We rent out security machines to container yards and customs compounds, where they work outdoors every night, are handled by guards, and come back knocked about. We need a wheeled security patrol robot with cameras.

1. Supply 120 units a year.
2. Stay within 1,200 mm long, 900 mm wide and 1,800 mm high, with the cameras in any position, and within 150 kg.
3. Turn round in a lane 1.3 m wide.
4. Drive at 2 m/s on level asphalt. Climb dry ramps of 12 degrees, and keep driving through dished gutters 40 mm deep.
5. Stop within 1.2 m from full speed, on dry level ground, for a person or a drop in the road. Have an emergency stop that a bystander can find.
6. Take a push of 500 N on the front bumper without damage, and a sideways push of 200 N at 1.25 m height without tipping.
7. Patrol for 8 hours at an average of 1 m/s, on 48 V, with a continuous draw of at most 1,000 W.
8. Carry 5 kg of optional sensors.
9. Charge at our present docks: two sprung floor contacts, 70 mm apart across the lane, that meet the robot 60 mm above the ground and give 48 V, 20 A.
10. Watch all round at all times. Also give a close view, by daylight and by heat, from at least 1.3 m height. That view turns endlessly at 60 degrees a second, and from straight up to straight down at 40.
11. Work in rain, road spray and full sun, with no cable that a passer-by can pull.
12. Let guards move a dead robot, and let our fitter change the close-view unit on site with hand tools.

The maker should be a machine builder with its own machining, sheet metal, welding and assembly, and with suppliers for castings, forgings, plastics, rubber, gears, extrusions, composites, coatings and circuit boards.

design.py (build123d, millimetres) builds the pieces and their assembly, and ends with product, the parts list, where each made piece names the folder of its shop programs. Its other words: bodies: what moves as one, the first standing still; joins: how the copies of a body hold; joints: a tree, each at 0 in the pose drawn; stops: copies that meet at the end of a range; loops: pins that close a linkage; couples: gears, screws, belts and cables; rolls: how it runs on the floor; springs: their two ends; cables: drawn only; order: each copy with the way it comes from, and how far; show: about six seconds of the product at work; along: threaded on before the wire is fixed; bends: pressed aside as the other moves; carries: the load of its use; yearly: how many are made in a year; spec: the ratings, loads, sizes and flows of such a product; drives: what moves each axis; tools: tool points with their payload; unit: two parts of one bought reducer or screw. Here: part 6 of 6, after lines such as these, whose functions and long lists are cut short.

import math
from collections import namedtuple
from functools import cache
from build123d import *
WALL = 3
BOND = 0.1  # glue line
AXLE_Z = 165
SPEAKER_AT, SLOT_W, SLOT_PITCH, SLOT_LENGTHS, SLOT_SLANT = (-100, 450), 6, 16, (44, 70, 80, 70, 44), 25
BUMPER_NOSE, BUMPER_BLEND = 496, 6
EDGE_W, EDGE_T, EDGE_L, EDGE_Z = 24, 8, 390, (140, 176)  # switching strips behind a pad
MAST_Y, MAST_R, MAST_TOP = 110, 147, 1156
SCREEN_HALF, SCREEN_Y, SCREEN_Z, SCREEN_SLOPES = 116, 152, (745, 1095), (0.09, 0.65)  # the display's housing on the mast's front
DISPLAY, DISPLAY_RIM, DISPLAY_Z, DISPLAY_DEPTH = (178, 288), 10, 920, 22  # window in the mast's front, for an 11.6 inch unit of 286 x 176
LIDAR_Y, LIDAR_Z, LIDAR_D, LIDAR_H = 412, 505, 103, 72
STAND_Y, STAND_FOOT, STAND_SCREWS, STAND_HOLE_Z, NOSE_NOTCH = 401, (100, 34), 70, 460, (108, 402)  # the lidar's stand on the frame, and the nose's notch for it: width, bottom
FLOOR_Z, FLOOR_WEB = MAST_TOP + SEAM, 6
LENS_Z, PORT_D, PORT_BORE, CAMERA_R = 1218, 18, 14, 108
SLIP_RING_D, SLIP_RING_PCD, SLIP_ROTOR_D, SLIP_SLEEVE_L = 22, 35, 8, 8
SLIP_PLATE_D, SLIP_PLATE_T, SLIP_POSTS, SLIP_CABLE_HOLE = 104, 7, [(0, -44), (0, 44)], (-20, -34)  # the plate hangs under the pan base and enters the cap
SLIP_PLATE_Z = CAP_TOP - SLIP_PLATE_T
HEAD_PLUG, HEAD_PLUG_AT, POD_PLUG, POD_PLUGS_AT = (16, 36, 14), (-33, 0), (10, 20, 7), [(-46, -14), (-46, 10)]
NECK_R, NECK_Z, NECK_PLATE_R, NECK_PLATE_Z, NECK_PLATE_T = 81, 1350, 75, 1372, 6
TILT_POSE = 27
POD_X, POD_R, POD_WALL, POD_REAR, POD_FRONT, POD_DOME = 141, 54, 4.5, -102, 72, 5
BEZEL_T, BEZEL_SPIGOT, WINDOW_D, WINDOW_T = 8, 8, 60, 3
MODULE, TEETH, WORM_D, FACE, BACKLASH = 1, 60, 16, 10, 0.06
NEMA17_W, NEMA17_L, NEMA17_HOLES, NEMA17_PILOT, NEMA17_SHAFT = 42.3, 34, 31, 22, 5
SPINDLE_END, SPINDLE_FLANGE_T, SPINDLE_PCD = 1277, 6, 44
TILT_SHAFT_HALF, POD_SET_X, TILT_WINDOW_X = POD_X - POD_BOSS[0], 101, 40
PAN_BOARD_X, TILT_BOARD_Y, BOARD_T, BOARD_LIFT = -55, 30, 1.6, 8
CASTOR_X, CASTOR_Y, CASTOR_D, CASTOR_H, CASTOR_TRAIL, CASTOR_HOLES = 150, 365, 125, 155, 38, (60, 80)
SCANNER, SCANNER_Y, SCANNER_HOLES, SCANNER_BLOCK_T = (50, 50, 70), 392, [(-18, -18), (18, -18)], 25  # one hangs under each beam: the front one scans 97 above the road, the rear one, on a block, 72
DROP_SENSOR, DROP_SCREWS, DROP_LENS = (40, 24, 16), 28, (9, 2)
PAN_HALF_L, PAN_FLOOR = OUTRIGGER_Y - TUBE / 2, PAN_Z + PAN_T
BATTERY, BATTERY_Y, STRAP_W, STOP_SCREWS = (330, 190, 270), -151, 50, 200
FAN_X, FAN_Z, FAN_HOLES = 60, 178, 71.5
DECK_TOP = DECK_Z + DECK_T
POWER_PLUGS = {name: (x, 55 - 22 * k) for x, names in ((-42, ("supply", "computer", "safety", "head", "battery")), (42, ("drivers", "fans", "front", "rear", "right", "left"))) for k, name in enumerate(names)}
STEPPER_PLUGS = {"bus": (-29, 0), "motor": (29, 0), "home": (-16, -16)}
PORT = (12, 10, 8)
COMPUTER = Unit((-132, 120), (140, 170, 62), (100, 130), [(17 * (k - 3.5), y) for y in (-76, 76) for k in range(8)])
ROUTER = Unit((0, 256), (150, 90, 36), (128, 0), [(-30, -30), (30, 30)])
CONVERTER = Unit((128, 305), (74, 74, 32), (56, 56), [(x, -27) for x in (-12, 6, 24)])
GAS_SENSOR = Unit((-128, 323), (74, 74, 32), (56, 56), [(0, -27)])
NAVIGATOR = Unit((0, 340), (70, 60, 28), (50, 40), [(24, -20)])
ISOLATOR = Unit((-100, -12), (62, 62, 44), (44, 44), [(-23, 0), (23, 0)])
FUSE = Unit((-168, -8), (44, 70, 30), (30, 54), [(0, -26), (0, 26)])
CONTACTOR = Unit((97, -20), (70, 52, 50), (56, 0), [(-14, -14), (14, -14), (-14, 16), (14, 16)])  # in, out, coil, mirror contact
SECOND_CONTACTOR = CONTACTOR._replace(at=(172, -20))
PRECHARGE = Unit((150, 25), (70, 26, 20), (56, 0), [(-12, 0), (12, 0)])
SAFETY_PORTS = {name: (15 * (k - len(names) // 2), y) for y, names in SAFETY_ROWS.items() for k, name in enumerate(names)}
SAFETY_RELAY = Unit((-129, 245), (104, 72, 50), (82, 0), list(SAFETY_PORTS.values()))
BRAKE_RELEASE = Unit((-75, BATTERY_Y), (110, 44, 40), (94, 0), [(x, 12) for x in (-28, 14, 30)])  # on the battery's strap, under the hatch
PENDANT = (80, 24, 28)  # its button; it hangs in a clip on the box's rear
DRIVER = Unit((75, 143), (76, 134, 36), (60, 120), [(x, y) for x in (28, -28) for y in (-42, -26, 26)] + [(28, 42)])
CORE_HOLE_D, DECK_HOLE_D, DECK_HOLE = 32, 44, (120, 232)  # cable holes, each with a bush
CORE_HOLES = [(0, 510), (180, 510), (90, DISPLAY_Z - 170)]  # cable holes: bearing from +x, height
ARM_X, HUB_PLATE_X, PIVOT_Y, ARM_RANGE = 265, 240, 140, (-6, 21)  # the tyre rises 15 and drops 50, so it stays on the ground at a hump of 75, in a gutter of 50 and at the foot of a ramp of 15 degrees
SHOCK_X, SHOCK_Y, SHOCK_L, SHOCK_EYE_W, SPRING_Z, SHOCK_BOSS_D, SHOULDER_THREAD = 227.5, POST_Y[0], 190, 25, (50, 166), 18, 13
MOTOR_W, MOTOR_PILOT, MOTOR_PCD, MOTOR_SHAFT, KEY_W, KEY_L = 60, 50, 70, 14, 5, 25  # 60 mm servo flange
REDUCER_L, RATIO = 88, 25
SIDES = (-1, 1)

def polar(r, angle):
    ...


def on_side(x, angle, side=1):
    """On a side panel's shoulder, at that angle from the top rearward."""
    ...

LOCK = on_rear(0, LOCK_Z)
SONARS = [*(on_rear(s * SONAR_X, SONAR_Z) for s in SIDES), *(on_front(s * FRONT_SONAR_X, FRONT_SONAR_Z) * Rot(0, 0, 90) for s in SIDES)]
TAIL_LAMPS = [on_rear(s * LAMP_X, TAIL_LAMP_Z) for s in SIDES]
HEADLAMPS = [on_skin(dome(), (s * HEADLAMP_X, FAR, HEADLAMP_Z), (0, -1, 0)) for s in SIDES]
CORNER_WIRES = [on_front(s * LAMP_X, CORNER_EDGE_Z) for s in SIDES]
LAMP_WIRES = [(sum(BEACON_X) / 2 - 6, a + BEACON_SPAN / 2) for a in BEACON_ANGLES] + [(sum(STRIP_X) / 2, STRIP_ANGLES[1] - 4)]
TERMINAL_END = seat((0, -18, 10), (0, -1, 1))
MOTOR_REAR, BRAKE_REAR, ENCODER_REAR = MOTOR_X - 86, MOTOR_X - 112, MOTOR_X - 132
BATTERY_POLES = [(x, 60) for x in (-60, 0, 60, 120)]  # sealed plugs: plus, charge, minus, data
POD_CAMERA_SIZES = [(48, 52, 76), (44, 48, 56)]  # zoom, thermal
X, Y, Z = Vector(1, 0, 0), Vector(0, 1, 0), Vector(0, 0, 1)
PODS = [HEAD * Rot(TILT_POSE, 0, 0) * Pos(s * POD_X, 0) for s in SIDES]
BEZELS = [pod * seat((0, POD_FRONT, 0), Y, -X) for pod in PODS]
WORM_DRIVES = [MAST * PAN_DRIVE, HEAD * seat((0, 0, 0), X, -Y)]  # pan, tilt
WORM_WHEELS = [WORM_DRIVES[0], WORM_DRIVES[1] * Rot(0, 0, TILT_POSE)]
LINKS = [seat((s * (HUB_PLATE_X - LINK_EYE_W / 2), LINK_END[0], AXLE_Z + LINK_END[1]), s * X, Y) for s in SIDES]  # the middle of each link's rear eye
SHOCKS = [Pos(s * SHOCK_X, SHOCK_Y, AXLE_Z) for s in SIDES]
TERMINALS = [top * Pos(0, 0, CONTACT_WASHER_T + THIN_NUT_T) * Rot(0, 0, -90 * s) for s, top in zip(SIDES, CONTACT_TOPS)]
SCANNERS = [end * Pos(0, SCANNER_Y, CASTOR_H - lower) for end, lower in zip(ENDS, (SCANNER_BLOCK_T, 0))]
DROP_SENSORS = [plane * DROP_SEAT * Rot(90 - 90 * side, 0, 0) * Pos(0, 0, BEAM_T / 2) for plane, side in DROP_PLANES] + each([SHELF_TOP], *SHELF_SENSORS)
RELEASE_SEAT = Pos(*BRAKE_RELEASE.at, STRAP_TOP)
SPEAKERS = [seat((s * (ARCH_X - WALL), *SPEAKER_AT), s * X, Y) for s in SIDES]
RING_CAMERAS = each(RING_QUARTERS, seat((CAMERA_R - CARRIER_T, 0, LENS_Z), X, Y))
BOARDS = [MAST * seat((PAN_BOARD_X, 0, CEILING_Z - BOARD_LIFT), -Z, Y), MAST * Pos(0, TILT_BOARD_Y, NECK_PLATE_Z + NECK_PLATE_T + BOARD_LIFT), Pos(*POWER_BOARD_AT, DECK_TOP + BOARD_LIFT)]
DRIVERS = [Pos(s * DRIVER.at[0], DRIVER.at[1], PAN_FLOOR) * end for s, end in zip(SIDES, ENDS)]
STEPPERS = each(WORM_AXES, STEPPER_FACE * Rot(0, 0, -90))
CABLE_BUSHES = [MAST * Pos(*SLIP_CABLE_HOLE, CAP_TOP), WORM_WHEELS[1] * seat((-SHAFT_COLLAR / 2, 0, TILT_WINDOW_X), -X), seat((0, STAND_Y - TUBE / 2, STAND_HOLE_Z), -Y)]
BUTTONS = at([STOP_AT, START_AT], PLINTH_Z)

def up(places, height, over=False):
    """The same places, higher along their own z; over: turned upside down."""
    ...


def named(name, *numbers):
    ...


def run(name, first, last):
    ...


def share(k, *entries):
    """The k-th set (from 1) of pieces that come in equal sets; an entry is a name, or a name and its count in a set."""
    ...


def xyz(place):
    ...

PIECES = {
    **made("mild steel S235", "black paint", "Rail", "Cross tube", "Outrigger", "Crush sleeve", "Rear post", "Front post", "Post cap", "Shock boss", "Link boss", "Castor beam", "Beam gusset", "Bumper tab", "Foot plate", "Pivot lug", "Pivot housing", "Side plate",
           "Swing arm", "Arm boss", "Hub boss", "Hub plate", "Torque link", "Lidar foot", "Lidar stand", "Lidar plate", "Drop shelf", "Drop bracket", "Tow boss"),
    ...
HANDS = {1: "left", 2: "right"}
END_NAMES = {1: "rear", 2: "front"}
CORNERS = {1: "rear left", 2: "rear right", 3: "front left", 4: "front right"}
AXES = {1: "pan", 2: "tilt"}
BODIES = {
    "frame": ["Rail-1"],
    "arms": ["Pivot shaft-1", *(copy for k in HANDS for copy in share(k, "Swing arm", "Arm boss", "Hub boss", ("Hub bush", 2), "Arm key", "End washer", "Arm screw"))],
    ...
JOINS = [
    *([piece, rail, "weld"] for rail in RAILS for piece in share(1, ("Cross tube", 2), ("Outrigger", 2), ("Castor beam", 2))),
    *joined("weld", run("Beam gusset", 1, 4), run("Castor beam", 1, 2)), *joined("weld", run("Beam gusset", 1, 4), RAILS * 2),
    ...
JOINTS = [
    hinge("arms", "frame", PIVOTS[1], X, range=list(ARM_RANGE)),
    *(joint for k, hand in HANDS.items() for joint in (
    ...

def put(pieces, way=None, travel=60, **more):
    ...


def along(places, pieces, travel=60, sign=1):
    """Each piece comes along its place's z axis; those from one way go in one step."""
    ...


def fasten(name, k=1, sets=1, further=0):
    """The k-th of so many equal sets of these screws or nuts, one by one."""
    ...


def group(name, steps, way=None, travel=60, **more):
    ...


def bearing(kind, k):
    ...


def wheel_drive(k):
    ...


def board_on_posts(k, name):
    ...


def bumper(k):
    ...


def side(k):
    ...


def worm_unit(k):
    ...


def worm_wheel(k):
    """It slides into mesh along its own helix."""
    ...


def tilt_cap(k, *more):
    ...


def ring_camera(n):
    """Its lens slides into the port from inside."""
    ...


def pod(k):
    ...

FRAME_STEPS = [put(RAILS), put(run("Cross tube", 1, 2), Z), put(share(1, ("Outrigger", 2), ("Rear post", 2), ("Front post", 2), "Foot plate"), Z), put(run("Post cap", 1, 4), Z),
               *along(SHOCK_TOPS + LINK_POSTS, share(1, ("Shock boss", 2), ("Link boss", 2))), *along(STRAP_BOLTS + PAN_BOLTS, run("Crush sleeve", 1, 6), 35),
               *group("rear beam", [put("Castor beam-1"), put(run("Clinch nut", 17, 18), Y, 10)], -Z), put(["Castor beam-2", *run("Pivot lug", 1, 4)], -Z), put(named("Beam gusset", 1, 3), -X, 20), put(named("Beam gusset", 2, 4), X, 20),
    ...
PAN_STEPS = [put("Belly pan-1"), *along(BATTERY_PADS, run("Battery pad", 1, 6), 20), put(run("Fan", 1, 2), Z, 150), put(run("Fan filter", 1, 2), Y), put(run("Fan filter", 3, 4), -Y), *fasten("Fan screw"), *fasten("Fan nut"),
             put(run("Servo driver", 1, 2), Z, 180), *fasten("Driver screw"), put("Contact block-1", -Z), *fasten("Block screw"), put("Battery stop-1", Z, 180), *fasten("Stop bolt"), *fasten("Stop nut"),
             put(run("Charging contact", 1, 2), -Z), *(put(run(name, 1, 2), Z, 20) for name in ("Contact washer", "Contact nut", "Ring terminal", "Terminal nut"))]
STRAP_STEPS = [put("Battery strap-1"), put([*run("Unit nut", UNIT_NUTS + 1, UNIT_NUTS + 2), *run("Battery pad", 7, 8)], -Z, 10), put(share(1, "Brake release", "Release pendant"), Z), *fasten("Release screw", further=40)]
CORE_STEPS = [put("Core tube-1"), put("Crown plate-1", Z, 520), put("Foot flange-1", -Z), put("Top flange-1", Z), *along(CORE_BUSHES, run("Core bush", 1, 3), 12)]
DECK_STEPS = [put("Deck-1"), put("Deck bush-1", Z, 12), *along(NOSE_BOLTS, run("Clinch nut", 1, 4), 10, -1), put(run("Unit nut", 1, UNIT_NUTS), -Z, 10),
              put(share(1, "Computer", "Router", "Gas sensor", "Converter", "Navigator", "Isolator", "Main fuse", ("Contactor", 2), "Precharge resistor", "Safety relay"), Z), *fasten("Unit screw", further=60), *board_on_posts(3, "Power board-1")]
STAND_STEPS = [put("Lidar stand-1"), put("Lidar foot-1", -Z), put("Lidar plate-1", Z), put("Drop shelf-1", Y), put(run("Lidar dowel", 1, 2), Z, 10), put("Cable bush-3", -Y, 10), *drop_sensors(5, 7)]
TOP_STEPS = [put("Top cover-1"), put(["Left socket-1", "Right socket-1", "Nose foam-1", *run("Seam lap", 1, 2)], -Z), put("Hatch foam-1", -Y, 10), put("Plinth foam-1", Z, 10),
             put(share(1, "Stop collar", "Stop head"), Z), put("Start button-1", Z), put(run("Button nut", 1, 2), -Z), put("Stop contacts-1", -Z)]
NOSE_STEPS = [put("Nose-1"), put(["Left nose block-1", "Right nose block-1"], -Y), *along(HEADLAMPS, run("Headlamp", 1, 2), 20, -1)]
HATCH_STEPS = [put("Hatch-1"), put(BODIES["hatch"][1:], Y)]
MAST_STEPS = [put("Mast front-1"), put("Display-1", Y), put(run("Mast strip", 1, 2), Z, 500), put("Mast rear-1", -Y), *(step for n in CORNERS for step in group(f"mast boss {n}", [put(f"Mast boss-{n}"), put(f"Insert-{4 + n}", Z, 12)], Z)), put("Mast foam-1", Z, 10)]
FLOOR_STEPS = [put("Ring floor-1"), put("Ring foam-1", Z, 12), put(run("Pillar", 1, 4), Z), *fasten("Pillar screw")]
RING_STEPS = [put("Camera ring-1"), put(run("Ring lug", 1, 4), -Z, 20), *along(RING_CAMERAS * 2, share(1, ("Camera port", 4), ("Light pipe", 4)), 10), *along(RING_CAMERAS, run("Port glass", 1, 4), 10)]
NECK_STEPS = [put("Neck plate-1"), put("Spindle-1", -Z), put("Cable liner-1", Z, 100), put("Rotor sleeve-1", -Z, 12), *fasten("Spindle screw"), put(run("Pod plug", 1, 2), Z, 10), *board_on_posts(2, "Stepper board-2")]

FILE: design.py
TILT_STEPS = [put("Head housing-1"), *tilt_cap(2, put(run("Dowel", 3, 4), -X, 10)), *group("tilt shaft", [put("Tilt shaft-1"), put("Cable bush-2", CABLE_BUSHES[1], 10)], -X, 200),
              *group("worm post", [put("Worm post-1"), put(run("Dowel", 5, 6), -X, 10)], -X, 150), *group("tilt worm", worm_unit(2), path=[[-5, 0, 0], [0, 0, -50], [5, 20, 0], [0, 0, -130]]), *fasten("Tilt drive screw"),
              *worm_wheel(2), put("Tilt sleeve-1", -X, 100), *group("neck", NECK_STEPS, -Z), *fasten("Neck screw")]
SLIP_STEPS = [put("Slip plate-1"), put("Cable bush-1", Z, 10), put("Head plug-1", -Z, 20), put(share(1, "Slip ring", "Slip rotor"), -Z), *fasten("Slip ring screw")]
HEAD_STEPS = [put("Pan base-1"), put(run("Dowel", 1, 2), -Z), put(bearing("Head", 1), -Z), put("Pan spacer-1", Z, 45), put(bearing("Head", 2), Z, 30), put("Pan seal-1", Z, 15), *group("tilt unit", TILT_STEPS, Z, 100), put("Pan sleeve-1", -Z),
              *group("pan worm", worm_unit(1), -Z), *fasten("Pan drive screw"), *worm_wheel(1), put("Shaft clip-3", -Z, 15), *board_on_posts(1, "Stepper board-1"),
              put(run("Slip post", 1, 2), -Z), *group("slip ring", SLIP_STEPS, -Z), *fasten("Slip plate screw"),
              *tilt_cap(1), *pod(1), *pod(2)]  # the slip ring's leads are drawn up the spindle and plugged in through the left opening, before its cap goes on
ORDER = [
    *FRAME_STEPS, *wheel_drive(1), *wheel_drive(2),
    *group("belly pan", PAN_STEPS, -Z, 220), *fasten("Pan bolt"), *fasten("Pan nut"), put(named("Splash flap", 1, 3), -Y, 35), put(named("Splash flap", 2, 4), Y, 35),
    put("Battery-1", Z, 400), *group("battery strap", STRAP_STEPS, Z, 250), *fasten("Strap bolt"), *fasten("Strap nut"),
    *group("mast core", CORE_STEPS, Z, 250), *fasten("Foot screw", further=200),
    *group("deck", DECK_STEPS, path=[[0, 0, 8], [0, 600, 0]]), *fasten("Deck screw"),
    *group("lidar stand", STAND_STEPS, Z, 350), *fasten("Stand screw"), *along(SPEAKERS, run("Loudspeaker", 1, 2)), *fasten("Speaker screw"),
    put("Crown gasket-1", Z, 520), *group("top cover", TOP_STEPS, Z, 700), put("Clamp ring-1", Z, 520), *fasten("Crown screw"),
    *group("nose", NOSE_STEPS, Y, 200), *fasten("Nose screw"), *group("lidar post", [put("Lidar post-1"), put("Drop window-1", Y, 10)], Z, 240), put(run("Lidar sleeve", 1, 4), Z, 10), put("Lidar-1", Z), *fasten("Lidar screw"), *group("hatch", HATCH_STEPS, -Y, 330),
    *bumper(1), *bumper(2), *side(1), *side(2),
    *group("mast cover", MAST_STEPS, Z, 520), *group("ring floor", FLOOR_STEPS, Z), *fasten("Floor screw"), *fasten("Boss screw"),
    *group("camera ring", RING_STEPS, Z, 110), *fasten("Lug screw"), *(step for n in CORNERS for step in ring_camera(n)), *group("ring cap", [put("Ring cap-1"), put("Ring foam-2", -Z, 12)], Z),
    *group("head", HEAD_STEPS, Z), *fasten("Head bolt"),  # the head's plug is joined first, and the pan base is bedded on a film of sealant that doesn't harden
    *group("keys", [put("Key ring-1"), put("Lock key-1", along="Key ring-1"), put("Spare key-1", along="Key ring-1")], LOCK, 30),
]


# ---------------------------------------------------------------- cables
def cable(d, colour, *corners, body="frame"):
    """Straight runs with round bends; a body's name among the corners holds for those that follow."""
    points = []
    for corner in corners:
        if isinstance(corner, str):
            body = corner
        else:
            points.append((body, corner.position if isinstance(corner, Location) else Vector(corner)))
    runs = [b - a for (_, a), (_, b) in zip(points, points[1:])]
    ways = [run.normalized() for run in runs]
    through = [(*points[0], ways[0])]
    for k, (on, corner) in enumerate(points[1:-1]):
        room = min(runs[k].length * (0.49 if k else 0.95), runs[k + 1].length * (0.49 if k + 2 < len(runs) else 0.95))
        reach = min(room, 5 * d * math.tan(math.radians(ways[k].get_angle(ways[k + 1])) / 2))
        through += [(on, corner - ways[k] * reach, ways[k]), (on, corner + ways[k + 1] * reach, ways[k + 1])]
    through.append((*points[-1], ways[-1]))
    return {"d": d, "finish": f"{colour} rubber", "through": [[on, xyz(point), xyz(way)] for on, point, way in through]}


def rise(point, z):
    """A lead that leaves its socket upright, as far as that height."""
    return [point, (point[0], point[1], z)]


def drop(point, z):
    return rise(point, z)[::-1]


def bridge(d, colour, start, end, z):
    return cable(d, colour, *rise(start, z), *drop(end, z))


def lead_in(place, depth, length=25):
    """The last run to a socket that lies so deep behind a place."""
    return [place * Pos(0, 0, -depth - length), place * Pos(0, 0, -depth)]


def port(spec, k, place=None):
    return xyz((place or Pos(*spec.at, DECK_TOP)) * Pos(*spec.ports[k], spec.size[2] + PORT[2]))


def guard(name):
    return port(SAFETY_RELAY, list(SAFETY_PORTS).index(name))


def plug(name, k=3):
    return xyz(BOARDS[k - 1] * Pos(*(POWER_PLUGS if k == 3 else STEPPER_PLUGS)[name], BOARD_T))


def in_core(x, y, z):
    return x, MAST_Y + y, z


def up_the_mast(start, lane, x, y, *by):
    """From a socket of the deck, by those places, through the nearer hole of the core, to the foot of a riser at (x, y); lane: its place in the hole, 6 being the middle."""
    side, (dy, dz) = math.copysign(1, (start, *by)[-1][0]), polar(8 if lane < 6 else 0, 60 * lane)
    z = CORE_HOLES[0][1] + dz
    run_up = [] if start == plug("head") else [in_core(side * 110, dy, z)]  # the head's plug stands right before its hole
    return [*rise(start, z), *((*place, z) for place in by), *run_up, in_core(side * 35, dy, z), in_core(x, y, z + 45)]


PLUS_POLE, CHARGE_POLE, MINUS_POLE, DATA_POLE = ((x, BATTERY_Y + y, PAN_FLOOR + BATTERY[2] + 10) for x, y in BATTERY_POLES)
HEAD_PLUG_Z, POD_PLUG_Z = SLIP_PLATE_Z - HEAD_PLUG[2], NECK_PLATE_Z + NECK_PLATE_T + POD_PLUG[2]
MOTOR_PLUGS = [(MOTOR_REAR + 25, 6), (ENCODER_REAR + 10, 5)]  # distance from the middle, cable

def drive_cables(k):
    s, driver = SIDES[k - 1], DRIVERS[k - 1]
    brake, lug = (BRAKE_REAR + MOTOR_REAR) / 2, [(TERMINALS[k - 1] * TERMINAL_END * Pos(0, 0, run)).position for run in (0, 14)]
    inner, hole = sorted((port(DRIVER, n, driver) for n in (3, 5)), key=lambda p: -p[1]), (DECK_HOLE[0] - 9, DECK_HOLE[1] + 6 * s)
    return [cable(7, "red", *rise(port(SECOND_CONTACTOR, 1), 520 + 5 * s), (s * 38, 10, 520 + 5 * s), (s * 38, 10, 365), *drop(port(DRIVER, 1 - s, driver), 345)),
            cable(7, "black", *rise(MINUS_POLE, 450 + 5 * s), (s * 16, -22, 450 + 5 * s), (s * 16, -22, 325), *drop(port(DRIVER, 1, driver), 305)),
            *(cable(d, "orange" if d > 5 else "green", f"{HANDS[k]} hub", (s * x, MOTOR_W / 2 + 10, AXLE_Z), (s * x, 62, AXLE_Z), "frame", (s * (x - 8), min(end[1] - 28 - 3 * d, PIVOT_Y - 35), 200), *drop(end, 200)) for (x, d), end in zip(MOTOR_PLUGS, inner)),
            cable(5, "yellow", *rise(guard(f"{HANDS[k]} driver"), 490 + 3 * s), (*hole, 490 + 3 * s), (*hole, 200), *[(hole[0], 190, 200)] * (s < 0), *drop(port(DRIVER, 6, driver), 200)),
            cable(3, "grey", *rise(port(BRAKE_RELEASE, k, RELEASE_SEAT), 445), (s * brake, -46, 445), (s * brake, -46, 260), f"{HANDS[k]} hub", (s * brake, -46, AXLE_Z), (s * brake, 1 - MOTOR_W / 2, AXLE_Z)),
            cable(5, "red" if s < 0 else "black", *lug, (lug[1].X, -44, lug[1].Z), (lug[1].X, -44, 425), *drop(CHARGE_POLE if s < 0 else MINUS_POLE, 425))]


def side_cables(k):
    s, z = SIDES[k - 1], 550 + 12 * k
    return [cable(3, "grey", *rise(port(COMPUTER, k), z + 20), (s * 270, SPEAKER_AT[0] + 40, z - 20), *lead_in(SPEAKERS[k - 1], 31, 40)),
            *(cable(3, "black", *rise(plug(HANDS[k]), z - 4 * n), (s * 160, -30, z - 4 * n), (s * 250, -150, z - 40 - 4 * n), *lead_in(on_side(x, angle, s), -BOND, 30)) for n, (x, angle) in enumerate(LAMP_WIRES))]


def down_the_side(source, e, lane):
    """From a socket of the deck, over its nearer edge, toward the front (1) or the rear (-1)."""
    x, high = math.copysign(262 - 5 * lane, source[0]), source[2] + 30 + 5 * lane
    return [*rise(source, high), (x, source[1] + 20 * e, high), (x, e * 330, 325 + 10 * lane)]


def chain(d, source, e, lane, pair, depth, length=18, colour="black"):
    """To the nearer of a left and a right unit, and from there across to the other."""
    near, far = (lead_in(place, depth, length) for place in (pair[::-1] if source[0] > 0 else pair))
    x, z = math.copysign(235, source[0]), 317 + 10 * lane
    return [cable(d, colour, *down_the_side(source, e, lane), *near), cable(d, colour, *near[::-1], (x, e * 305, z), (-x, e * 305, z), *far)]


def bumper_cables(k):
    """Lamps, sonars and switching strips: each pair is chained, and the last strip ends its two cores in the 8k2."""
    e, source = SIDES[k - 1], plug(END_NAMES[k])
    low, high = ([(0, e * y, z) for y in (BUMPER_NOSE - 22, BUMPER_NOSE + BOND)] for z in EDGE_Z)
    return [*chain(4, source, e, 0, (TAIL_LAMPS, HEADLAMPS)[k - 1], 26), *chain(4, source, e, 1, SONARS[2 * k - 2:2 * k], WALL + 14.3, 12),
            cable(3, "yellow", *down_the_side(guard(f"{END_NAMES[k]} strips"), e, 1), (-100, e * 445, 235), (-100, e * 455, EDGE_Z[0]), (-15, e * 455, EDGE_Z[0]), *low), *(cable(1.5, "yellow", *((s, y, z) for _, y, z in low[::-1] + high)) for s in SIDES)]


DROP_LEADS = up(DROP_SENSORS, DROP_SENSOR[2], True)


def scanner_cables(k):
    """One end's scanner and its two drop sensors."""
    e, name, z = SIDES[k - 1], END_NAMES[k], SCANNERS[k - 1].position.Z - 15
    leads = (("yellow", guard(f"{name} scanner"), 2, -15), ("blue", port(COMPUTER, 8 * (k - 1)), 4, -5))
    return [*(cable(4, colour, *down_the_side(source, e, lane), *drop((x, e * 295, z), 315 + 5 * lane), (x, e * (SCANNER_Y - SCANNER[1] / 2), z)) for colour, source, lane, x in leads),
            *chain(3, guard(f"{name} drop"), e, 3, DROP_LEADS[2 * k - 2:2 * k], 0, 22, "yellow")]


def guard_cables():
    """The safety relay's other inputs, its supply, and the contactors' coils."""
    far = [lead_in(place, 0, 22) for place in DROP_LEADS[4:]]
    outputs = (("mirror", port(CONTACTOR, 3)), ("coil 1", port(CONTACTOR, 2)), ("coil 2", port(SECOND_CONTACTOR, 2)))
    return [*(bridge(3, "yellow", guard(f"stop {n}"), xyz(BUTTONS[0] * Pos(5 * s, 0, -47)), 556 + 4 * n) for n, s in enumerate(SIDES, 1)),
            *(bridge(1.5, "grey", xyz(Vector(guard("start")) + 2.5 * s * Y), xyz(BUTTONS[1] * Pos(0, 4 * s, -36)), 573 + 2 * s) for s in SIDES),
            *(core for lane in (0, 0.2) for core in chain(1.5, guard("corner strips"), 1, lane, CORNER_WIRES, -BOND, 30, "yellow")),
            cable(3, "yellow", *rise(guard("far drop"), 492), (-90, 315, 484), (-32, 372, 468), *far[0]), *(cable(3, "yellow", *a[::-1], *b) for a, b in zip(far, far[1:])),
            *(cable(3, "yellow", *rise(guard(name), 535 + 5 * n), (70, 185, 535 + 5 * n), *drop(end, 535 + 5 * n)) for n, (name, end) in enumerate(outputs)),
            bridge(3, "yellow", port(CONTACTOR, 3), port(SECOND_CONTACTOR, 3), 492), bridge(4, "blue", guard("network"), port(COMPUTER, 9), 506),
            cable(5, "grey", *rise(plug("safety"), 522), (70, 185, 522), *drop(guard("supply"), 522))]


def stepper_cables(k):
    drive, body, z = WORM_DRIVES[k - 1], ("frame", "head")[k - 1], (1286, 1408)[k - 1]
    socket = [STEPPERS[k - 1] * Pos(0, NEMA17_W / 2 + out, 6 - NEMA17_L) for out in (1, 26)]
    sensor = [drive * Pos(x, y, 12) for x, y in ((21, -6), (20, -16), (0, -36), (-44, -22))]
    return [cable(3, "grey", *socket, *drop(plug("motor", k), z), body=body), cable(2, "grey", *sensor, *drop(plug("home", k), z), body=body)]


def pod_cables(k):
    """From the slip ring to a plug in the neck, and from there through the tilt shaft to a camera."""
    s, shaft, (px, py) = SIDES[k - 1], WORM_WHEELS[1], POD_PLUGS_AT[k - 1]
    inward = -s * (POD_X - TILT_SHAFT_HALF - 6)
    rear = BEZELS[k - 1] * Pos(0, 0, -BEZEL_SPIGOT - 12 - POD_CAMERA_SIZES[k - 1][2])
    x = TILT_WINDOW_X + 2 * s
    return [cable(3, "blue", *rise(in_core(-2, 2 * s, SPINDLE_END + SLIP_SLEEVE_L), 1402), *drop(in_core(px, py - 5, POD_PLUG_Z), 1402), body="head"),
            cable(3, "blue", "head", *rise(in_core(px, py + 5, POD_PLUG_Z), 1415), in_core(x - 16, 10, 1425), in_core(x, 48, 1445), "pods", shaft * Pos(-48, 0, x), shaft * Pos(0, 0, x),
                  PODS[k - 1] * Pos(inward, 0), PODS[k - 1] * Pos(inward, -55), PODS[k - 1] * Pos(0, -55), rear)]


# Rails
#   48 V, 60 A: battery (protection board, thermistor) - main fuse 60 A - isolator - converter, and through two contactors in series the two servo drivers (30 A peak each); all 10 mm2.
#     The first contactor closes alone, so that the drivers' capacitors fill through the 47 ohm across the second (1 A at most); the second follows a second later.
#   48 V, 20 A: charging contacts - the battery's fused charge port, which its protection board opens when no dock is there (4 mm2).
#   24 V, 10 A: converter - power board, which fuses all the rest (computer 6.3 A; safety relay 4 A; head and lamps 2 A each; the drivers' logic 1 A); 5 V for its own logic and for each stepper board comes from their regulators.
#     No stop switches these, so the drivers stay on CAN, and they and the stepper boards keep their counts.
#   24 V from the safety relay's delayed outputs, each in a cable of its own: first coil (channel 1), second coil (channel 2), each driver's brake and two torque-off channels (0.3 A), both stepper motors (0.9 A).
# Loads
#   Wheel motors and their brakes: servo driver, orange cable; encoders: green cable. The drivers' logic supply and CAN come from the power board, right driver first (violet).
#   Safety relay (yellow cables): it watches both NC contacts of the stop button, the strips, both scanners, the drop sensors, the contactors' mirror contacts and, through the drivers, both encoders. It feeds its sensors.
#     Protective stop, by a scanner's field, a strip or a corner's drop sensor: the motors brake at 2.5 m/s2 (1.06 m from 2.07 m/s, with 0.1 s of delay), and the brakes close at standstill. Nothing is cut, and the head
#       works on. It resets itself 2 s after the cause has gone; until then the robot may only creep away from it.
#     Emergency stop, by the stop button, a speed over its limit or a fault: the same ramp, and after 1 s (at once, if the ramp isn't kept) all delayed outputs open. Only the start button resets it.
#     Fields: they follow speed and direction, down to 150 beyond the pad at 0.3 m/s, which clears the foot of a ramp of 15 degrees. The computer reads scans and warning fields (blue), and slows down or steers round first.
#     Speed limits: 2.07 m/s while all three far drop sensors see the road, 1.35 m ahead of the castors; else, and in reverse, 0.3 m/s (it stops in 48, and the corners' sensors look 110 beyond the castors); 20 degrees a second
#   Brake release: the power board keeps its cells charged; while its pendant's button is held it feeds both brakes, so that a dead robot can be pushed, or, with the hatch off, towed by its eyes.
#   Lamps, beacons, light strips, fans: outputs of the power board. Sonars: its RS-485 line. The battery's gauge and thermistor: CAN.
#   Computer: 24 V and serial line from the power board; it feeds and reads router, lidar (through the router), navigator, gas sensor, display, ring cameras and loudspeakers, and reads scanners and safety relay.
#   Head: all through the head's plug, logic and motors on separate cores. Pan motor and home sensor: stepper board in the pan base. Tilt motor and home sensor: stepper board in the neck. That board and the pods' cameras are fed through the slip ring.
CABLES = [
    bridge(7, "red", PLUS_POLE, port(FUSE, 0), 490), bridge(7, "red", port(FUSE, 1), port(ISOLATOR, 0), 495), bridge(7, "red", port(ISOLATOR, 1), port(CONTACTOR, 0), 500),
    bridge(7, "red", port(CONTACTOR, 1), port(SECOND_CONTACTOR, 0), 500), *(bridge(3, "red", port(SECOND_CONTACTOR, n), port(PRECHARGE, n), 486) for n in (0, 1)),
    bridge(7, "red", port(CONTACTOR, 0), port(CONVERTER, 1), 502), cable(7, "black", *rise(MINUS_POLE, 488), (70, 20, 488), *drop(port(CONVERTER, 2), 488)),
    bridge(6, "grey", port(CONVERTER, 0), plug("supply"), 476),
    bridge(4, "violet", plug("battery"), DATA_POLE, 510), bridge(3, "grey", plug("battery"), port(BRAKE_RELEASE, 0, RELEASE_SEAT), 512), *guard_cables(), *scanner_cables(1), *scanner_cables(2),
    cable(3, "yellow", *(RELEASE_SEAT * Pos(x, y, 22) for x, y in ((PENDANT[0] / 2, -34), (78, -34), (78, 0), (BRAKE_RELEASE.size[0] / 2, 0)))),
    cable(6, "grey", *rise(plug("computer"), 510), (60, 190, 510), *drop(port(COMPUTER, 15), 510)),
    cable(5, "violet", *rise(plug("drivers"), 450), (*DECK_HOLE, 450), (*DECK_HOLE, 320), *drop(port(DRIVER, 2, DRIVERS[1]), 290)), bridge(5, "violet", port(DRIVER, 4, DRIVERS[1]), port(DRIVER, 4, DRIVERS[0]), 207),
    cable(3, "black", *rise(plug("fans"), 440), (DECK_HOLE[0] + 10, DECK_HOLE[1], 440), (DECK_HOLE[0] + 10, DECK_HOLE[1], 290), *drop((FAN_X + 25, PAN_HALF_L - 15, FAN_Z + 40), 245)),
    bridge(3, "black", *((s * (FAN_X - 25), PAN_HALF_L - 15, FAN_Z + 40) for s in SIDES), 240),
    bridge(5, "blue", port(COMPUTER, 14), port(ROUTER, 0), 504), bridge(4, "grey", port(COMPUTER, 10), port(GAS_SENSOR, 0), 500), cable(4, "grey", *rise(port(COMPUTER, 11), 505), (-85, 310, 490), *drop(port(NAVIGATOR, 0), 470)),
    cable(5, "blue", (0, STAND_Y, LIDAR_Z), (0, STAND_Y, STAND_HOLE_Z), (0, STAND_Y - 32, STAND_HOLE_Z), (20, 330, 482), *drop(port(ROUTER, 1), 482)),
    *drive_cables(1), *drive_cables(2), *side_cables(1), *side_cables(2), *bumper_cables(1), *bumper_cables(2),
    cable(5, "black", *up_the_mast(port(COMPUTER, 12), 0, 0, 12), in_core(0, 12, CORE_HOLES[2][1]), in_core(0, 90, CORE_HOLES[2][1]), in_core(0, 90, 830), in_core(0, SCREEN_Y - DISPLAY_DEPTH, 830)),
    *(cable(4, "blue", *up_the_mast(port(COMPUTER, 3 + n), 1 + n, *polar(28, 90 * n + 30)), in_core(*polar(28, 90 * n + 30), LENS_Z), RING_CAMERAS[n] * Pos(0, 0, -20)) for n in range(4)),
    *(cable(4, colour, *up_the_mast(source, lane, -12, y, *by), in_core(-12, y, FLOOR_Z), *drop(in_core(HEAD_PLUG_AT[0] - 4, y, HEAD_PLUG_Z), LENS_Z))
      for colour, source, lane, y, *by in (("blue", port(COMPUTER, 13), 6, 6), ("blue", port(COMPUTER, 7), 5, -6), ("violet", plug("head"), 0, 0), ("yellow", guard("steppers"), 2, 12, (130, 175)))),
    bridge(4, "blue", in_core(HEAD_PLUG_AT[0] + 4, 0, HEAD_PLUG_Z), in_core(0, 0, SLIP_PLATE_Z - 36), LENS_Z),
    cable(3, "violet", *rise(in_core(HEAD_PLUG_AT[0], -14, HEAD_PLUG_Z), 1240), in_core(*SLIP_CABLE_HOLE, 1240), in_core(*SLIP_CABLE_HOLE, 1290), *drop(plug("bus", 1), 1290)),
    cable(3, "violet", *rise(in_core(2, 0, SPINDLE_END + SLIP_SLEEVE_L), 1410), *drop(plug("bus", 2), 1410), body="head"),
    *stepper_cables(1), *stepper_cables(2), *pod_cables(1), *pod_cables(2),
]

PATROL = 700
product = {
    "name": "Wheeled security patrol robot",
    "yearly": 120,
    "pieces": PIECES,
    "bodies": BODIES,
    "joins": JOINS,
    "joints": JOINTS,
    "stops": [{"joint": "arms", "at": end, "between": share(k, "Shock rod", "Shock body")} for k in HANDS for end in ARM_RANGE],
    "loops": [{"between": [f"{hand} {name}", f"{hand} hub"], "at": xyz(places[k - 1]), "axis": xyz(X)} for k, hand in HANDS.items() for name, places in (("link", LINKS), ("shock rod", SHOCKS))],
    "bends": [[f"Splash flap-{n}", f"Reducer-{(n + 1) // 2}"] for n in CORNERS],
    "couples": [*({"follows": f"{hand} rotor", "drive": f"{hand} wheel", "ratio": RATIO, "between": share(k, "Reducer input", "Reducer output"), "unit": True} for k, hand in HANDS.items()),
                *({"follows": f"{axis} worm", "drive": axis, "ratio": -TEETH, "between": share(k, "Worm", "Worm wheel")} for k, axis in AXES.items())],
    "springs": [{"copy": f"Spring-{k}", "from": [f"{hand} shock rod", xyz(SHOCKS[k - 1] * Pos(0, 0, SPRING_Z[0]))], "to": [f"{hand} shock body", xyz(SHOCKS[k - 1] * Pos(0, 0, SPRING_Z[1]))]} for k, hand in HANDS.items()],
    "rolls": {"along": xyz(Y), "wheels": [[f"{hand} wheel", f"Tyre-{k}"] for k, hand in HANDS.items()]},
    "drives": [*({"joint": f"{hand} wheel", "by": share(k, "Servo motor", "Servo rotor"), "rated": 30, "peak": 60, "speed": 720, "brake": True} for k, hand in HANDS.items()),
               *({"joint": axis, "by": share(k, "Stepper", "Stepper rotor"), "rated": 3.5, "peak": 5, "speed": speed} for (k, axis), speed in zip(AXES.items(), (60, 40)))],
    "tools": [{"on": f"Bezel-{k}", "at": xyz(BEZELS[k - 1]), "payload_kg": 0} for k in HANDS],
    "carries": [{"on": ["Deck-1"], "newtons": 50}],  # optional sensors
    "cables": CABLES,
    "order": ORDER,
    "show": [
        {"move": {"tilt": -TILT_POSE, **{f"{corner} fork": 90 if k < 3 else -90 for k, corner in CORNERS.items()}}, "seconds": 0.8},
        {"move": {"roll": PATROL, **{f"{corner} castor": -round(math.degrees(2 * PATROL / CASTOR_D)) for corner in CORNERS.values()}}, "seconds": 1.8},
        {"move": {"pan": 100, "tilt": 45}, "seconds": 1.4},
        {"light": True, "seconds": 0.4},
        {"move": {"pan": -100, "tilt": -60}, "seconds": 1.8},
        {"move": {"pan": 0, "tilt": 0}, "seconds": 1},
    ],
    "spec": {"size": [1060, 790, 1580], "grams": 120000, "volts": 48, "watts": 1000, "run_hours": 8,
             "loads": [{"joint": "left wheel", "newton_metres": 60}, {"on": "Bumper pad-2", "newtons": 500, "way": xyz(-Y)}, {"on": "Ring cap-1", "newtons": 200, "way": xyz(X)}]},
}
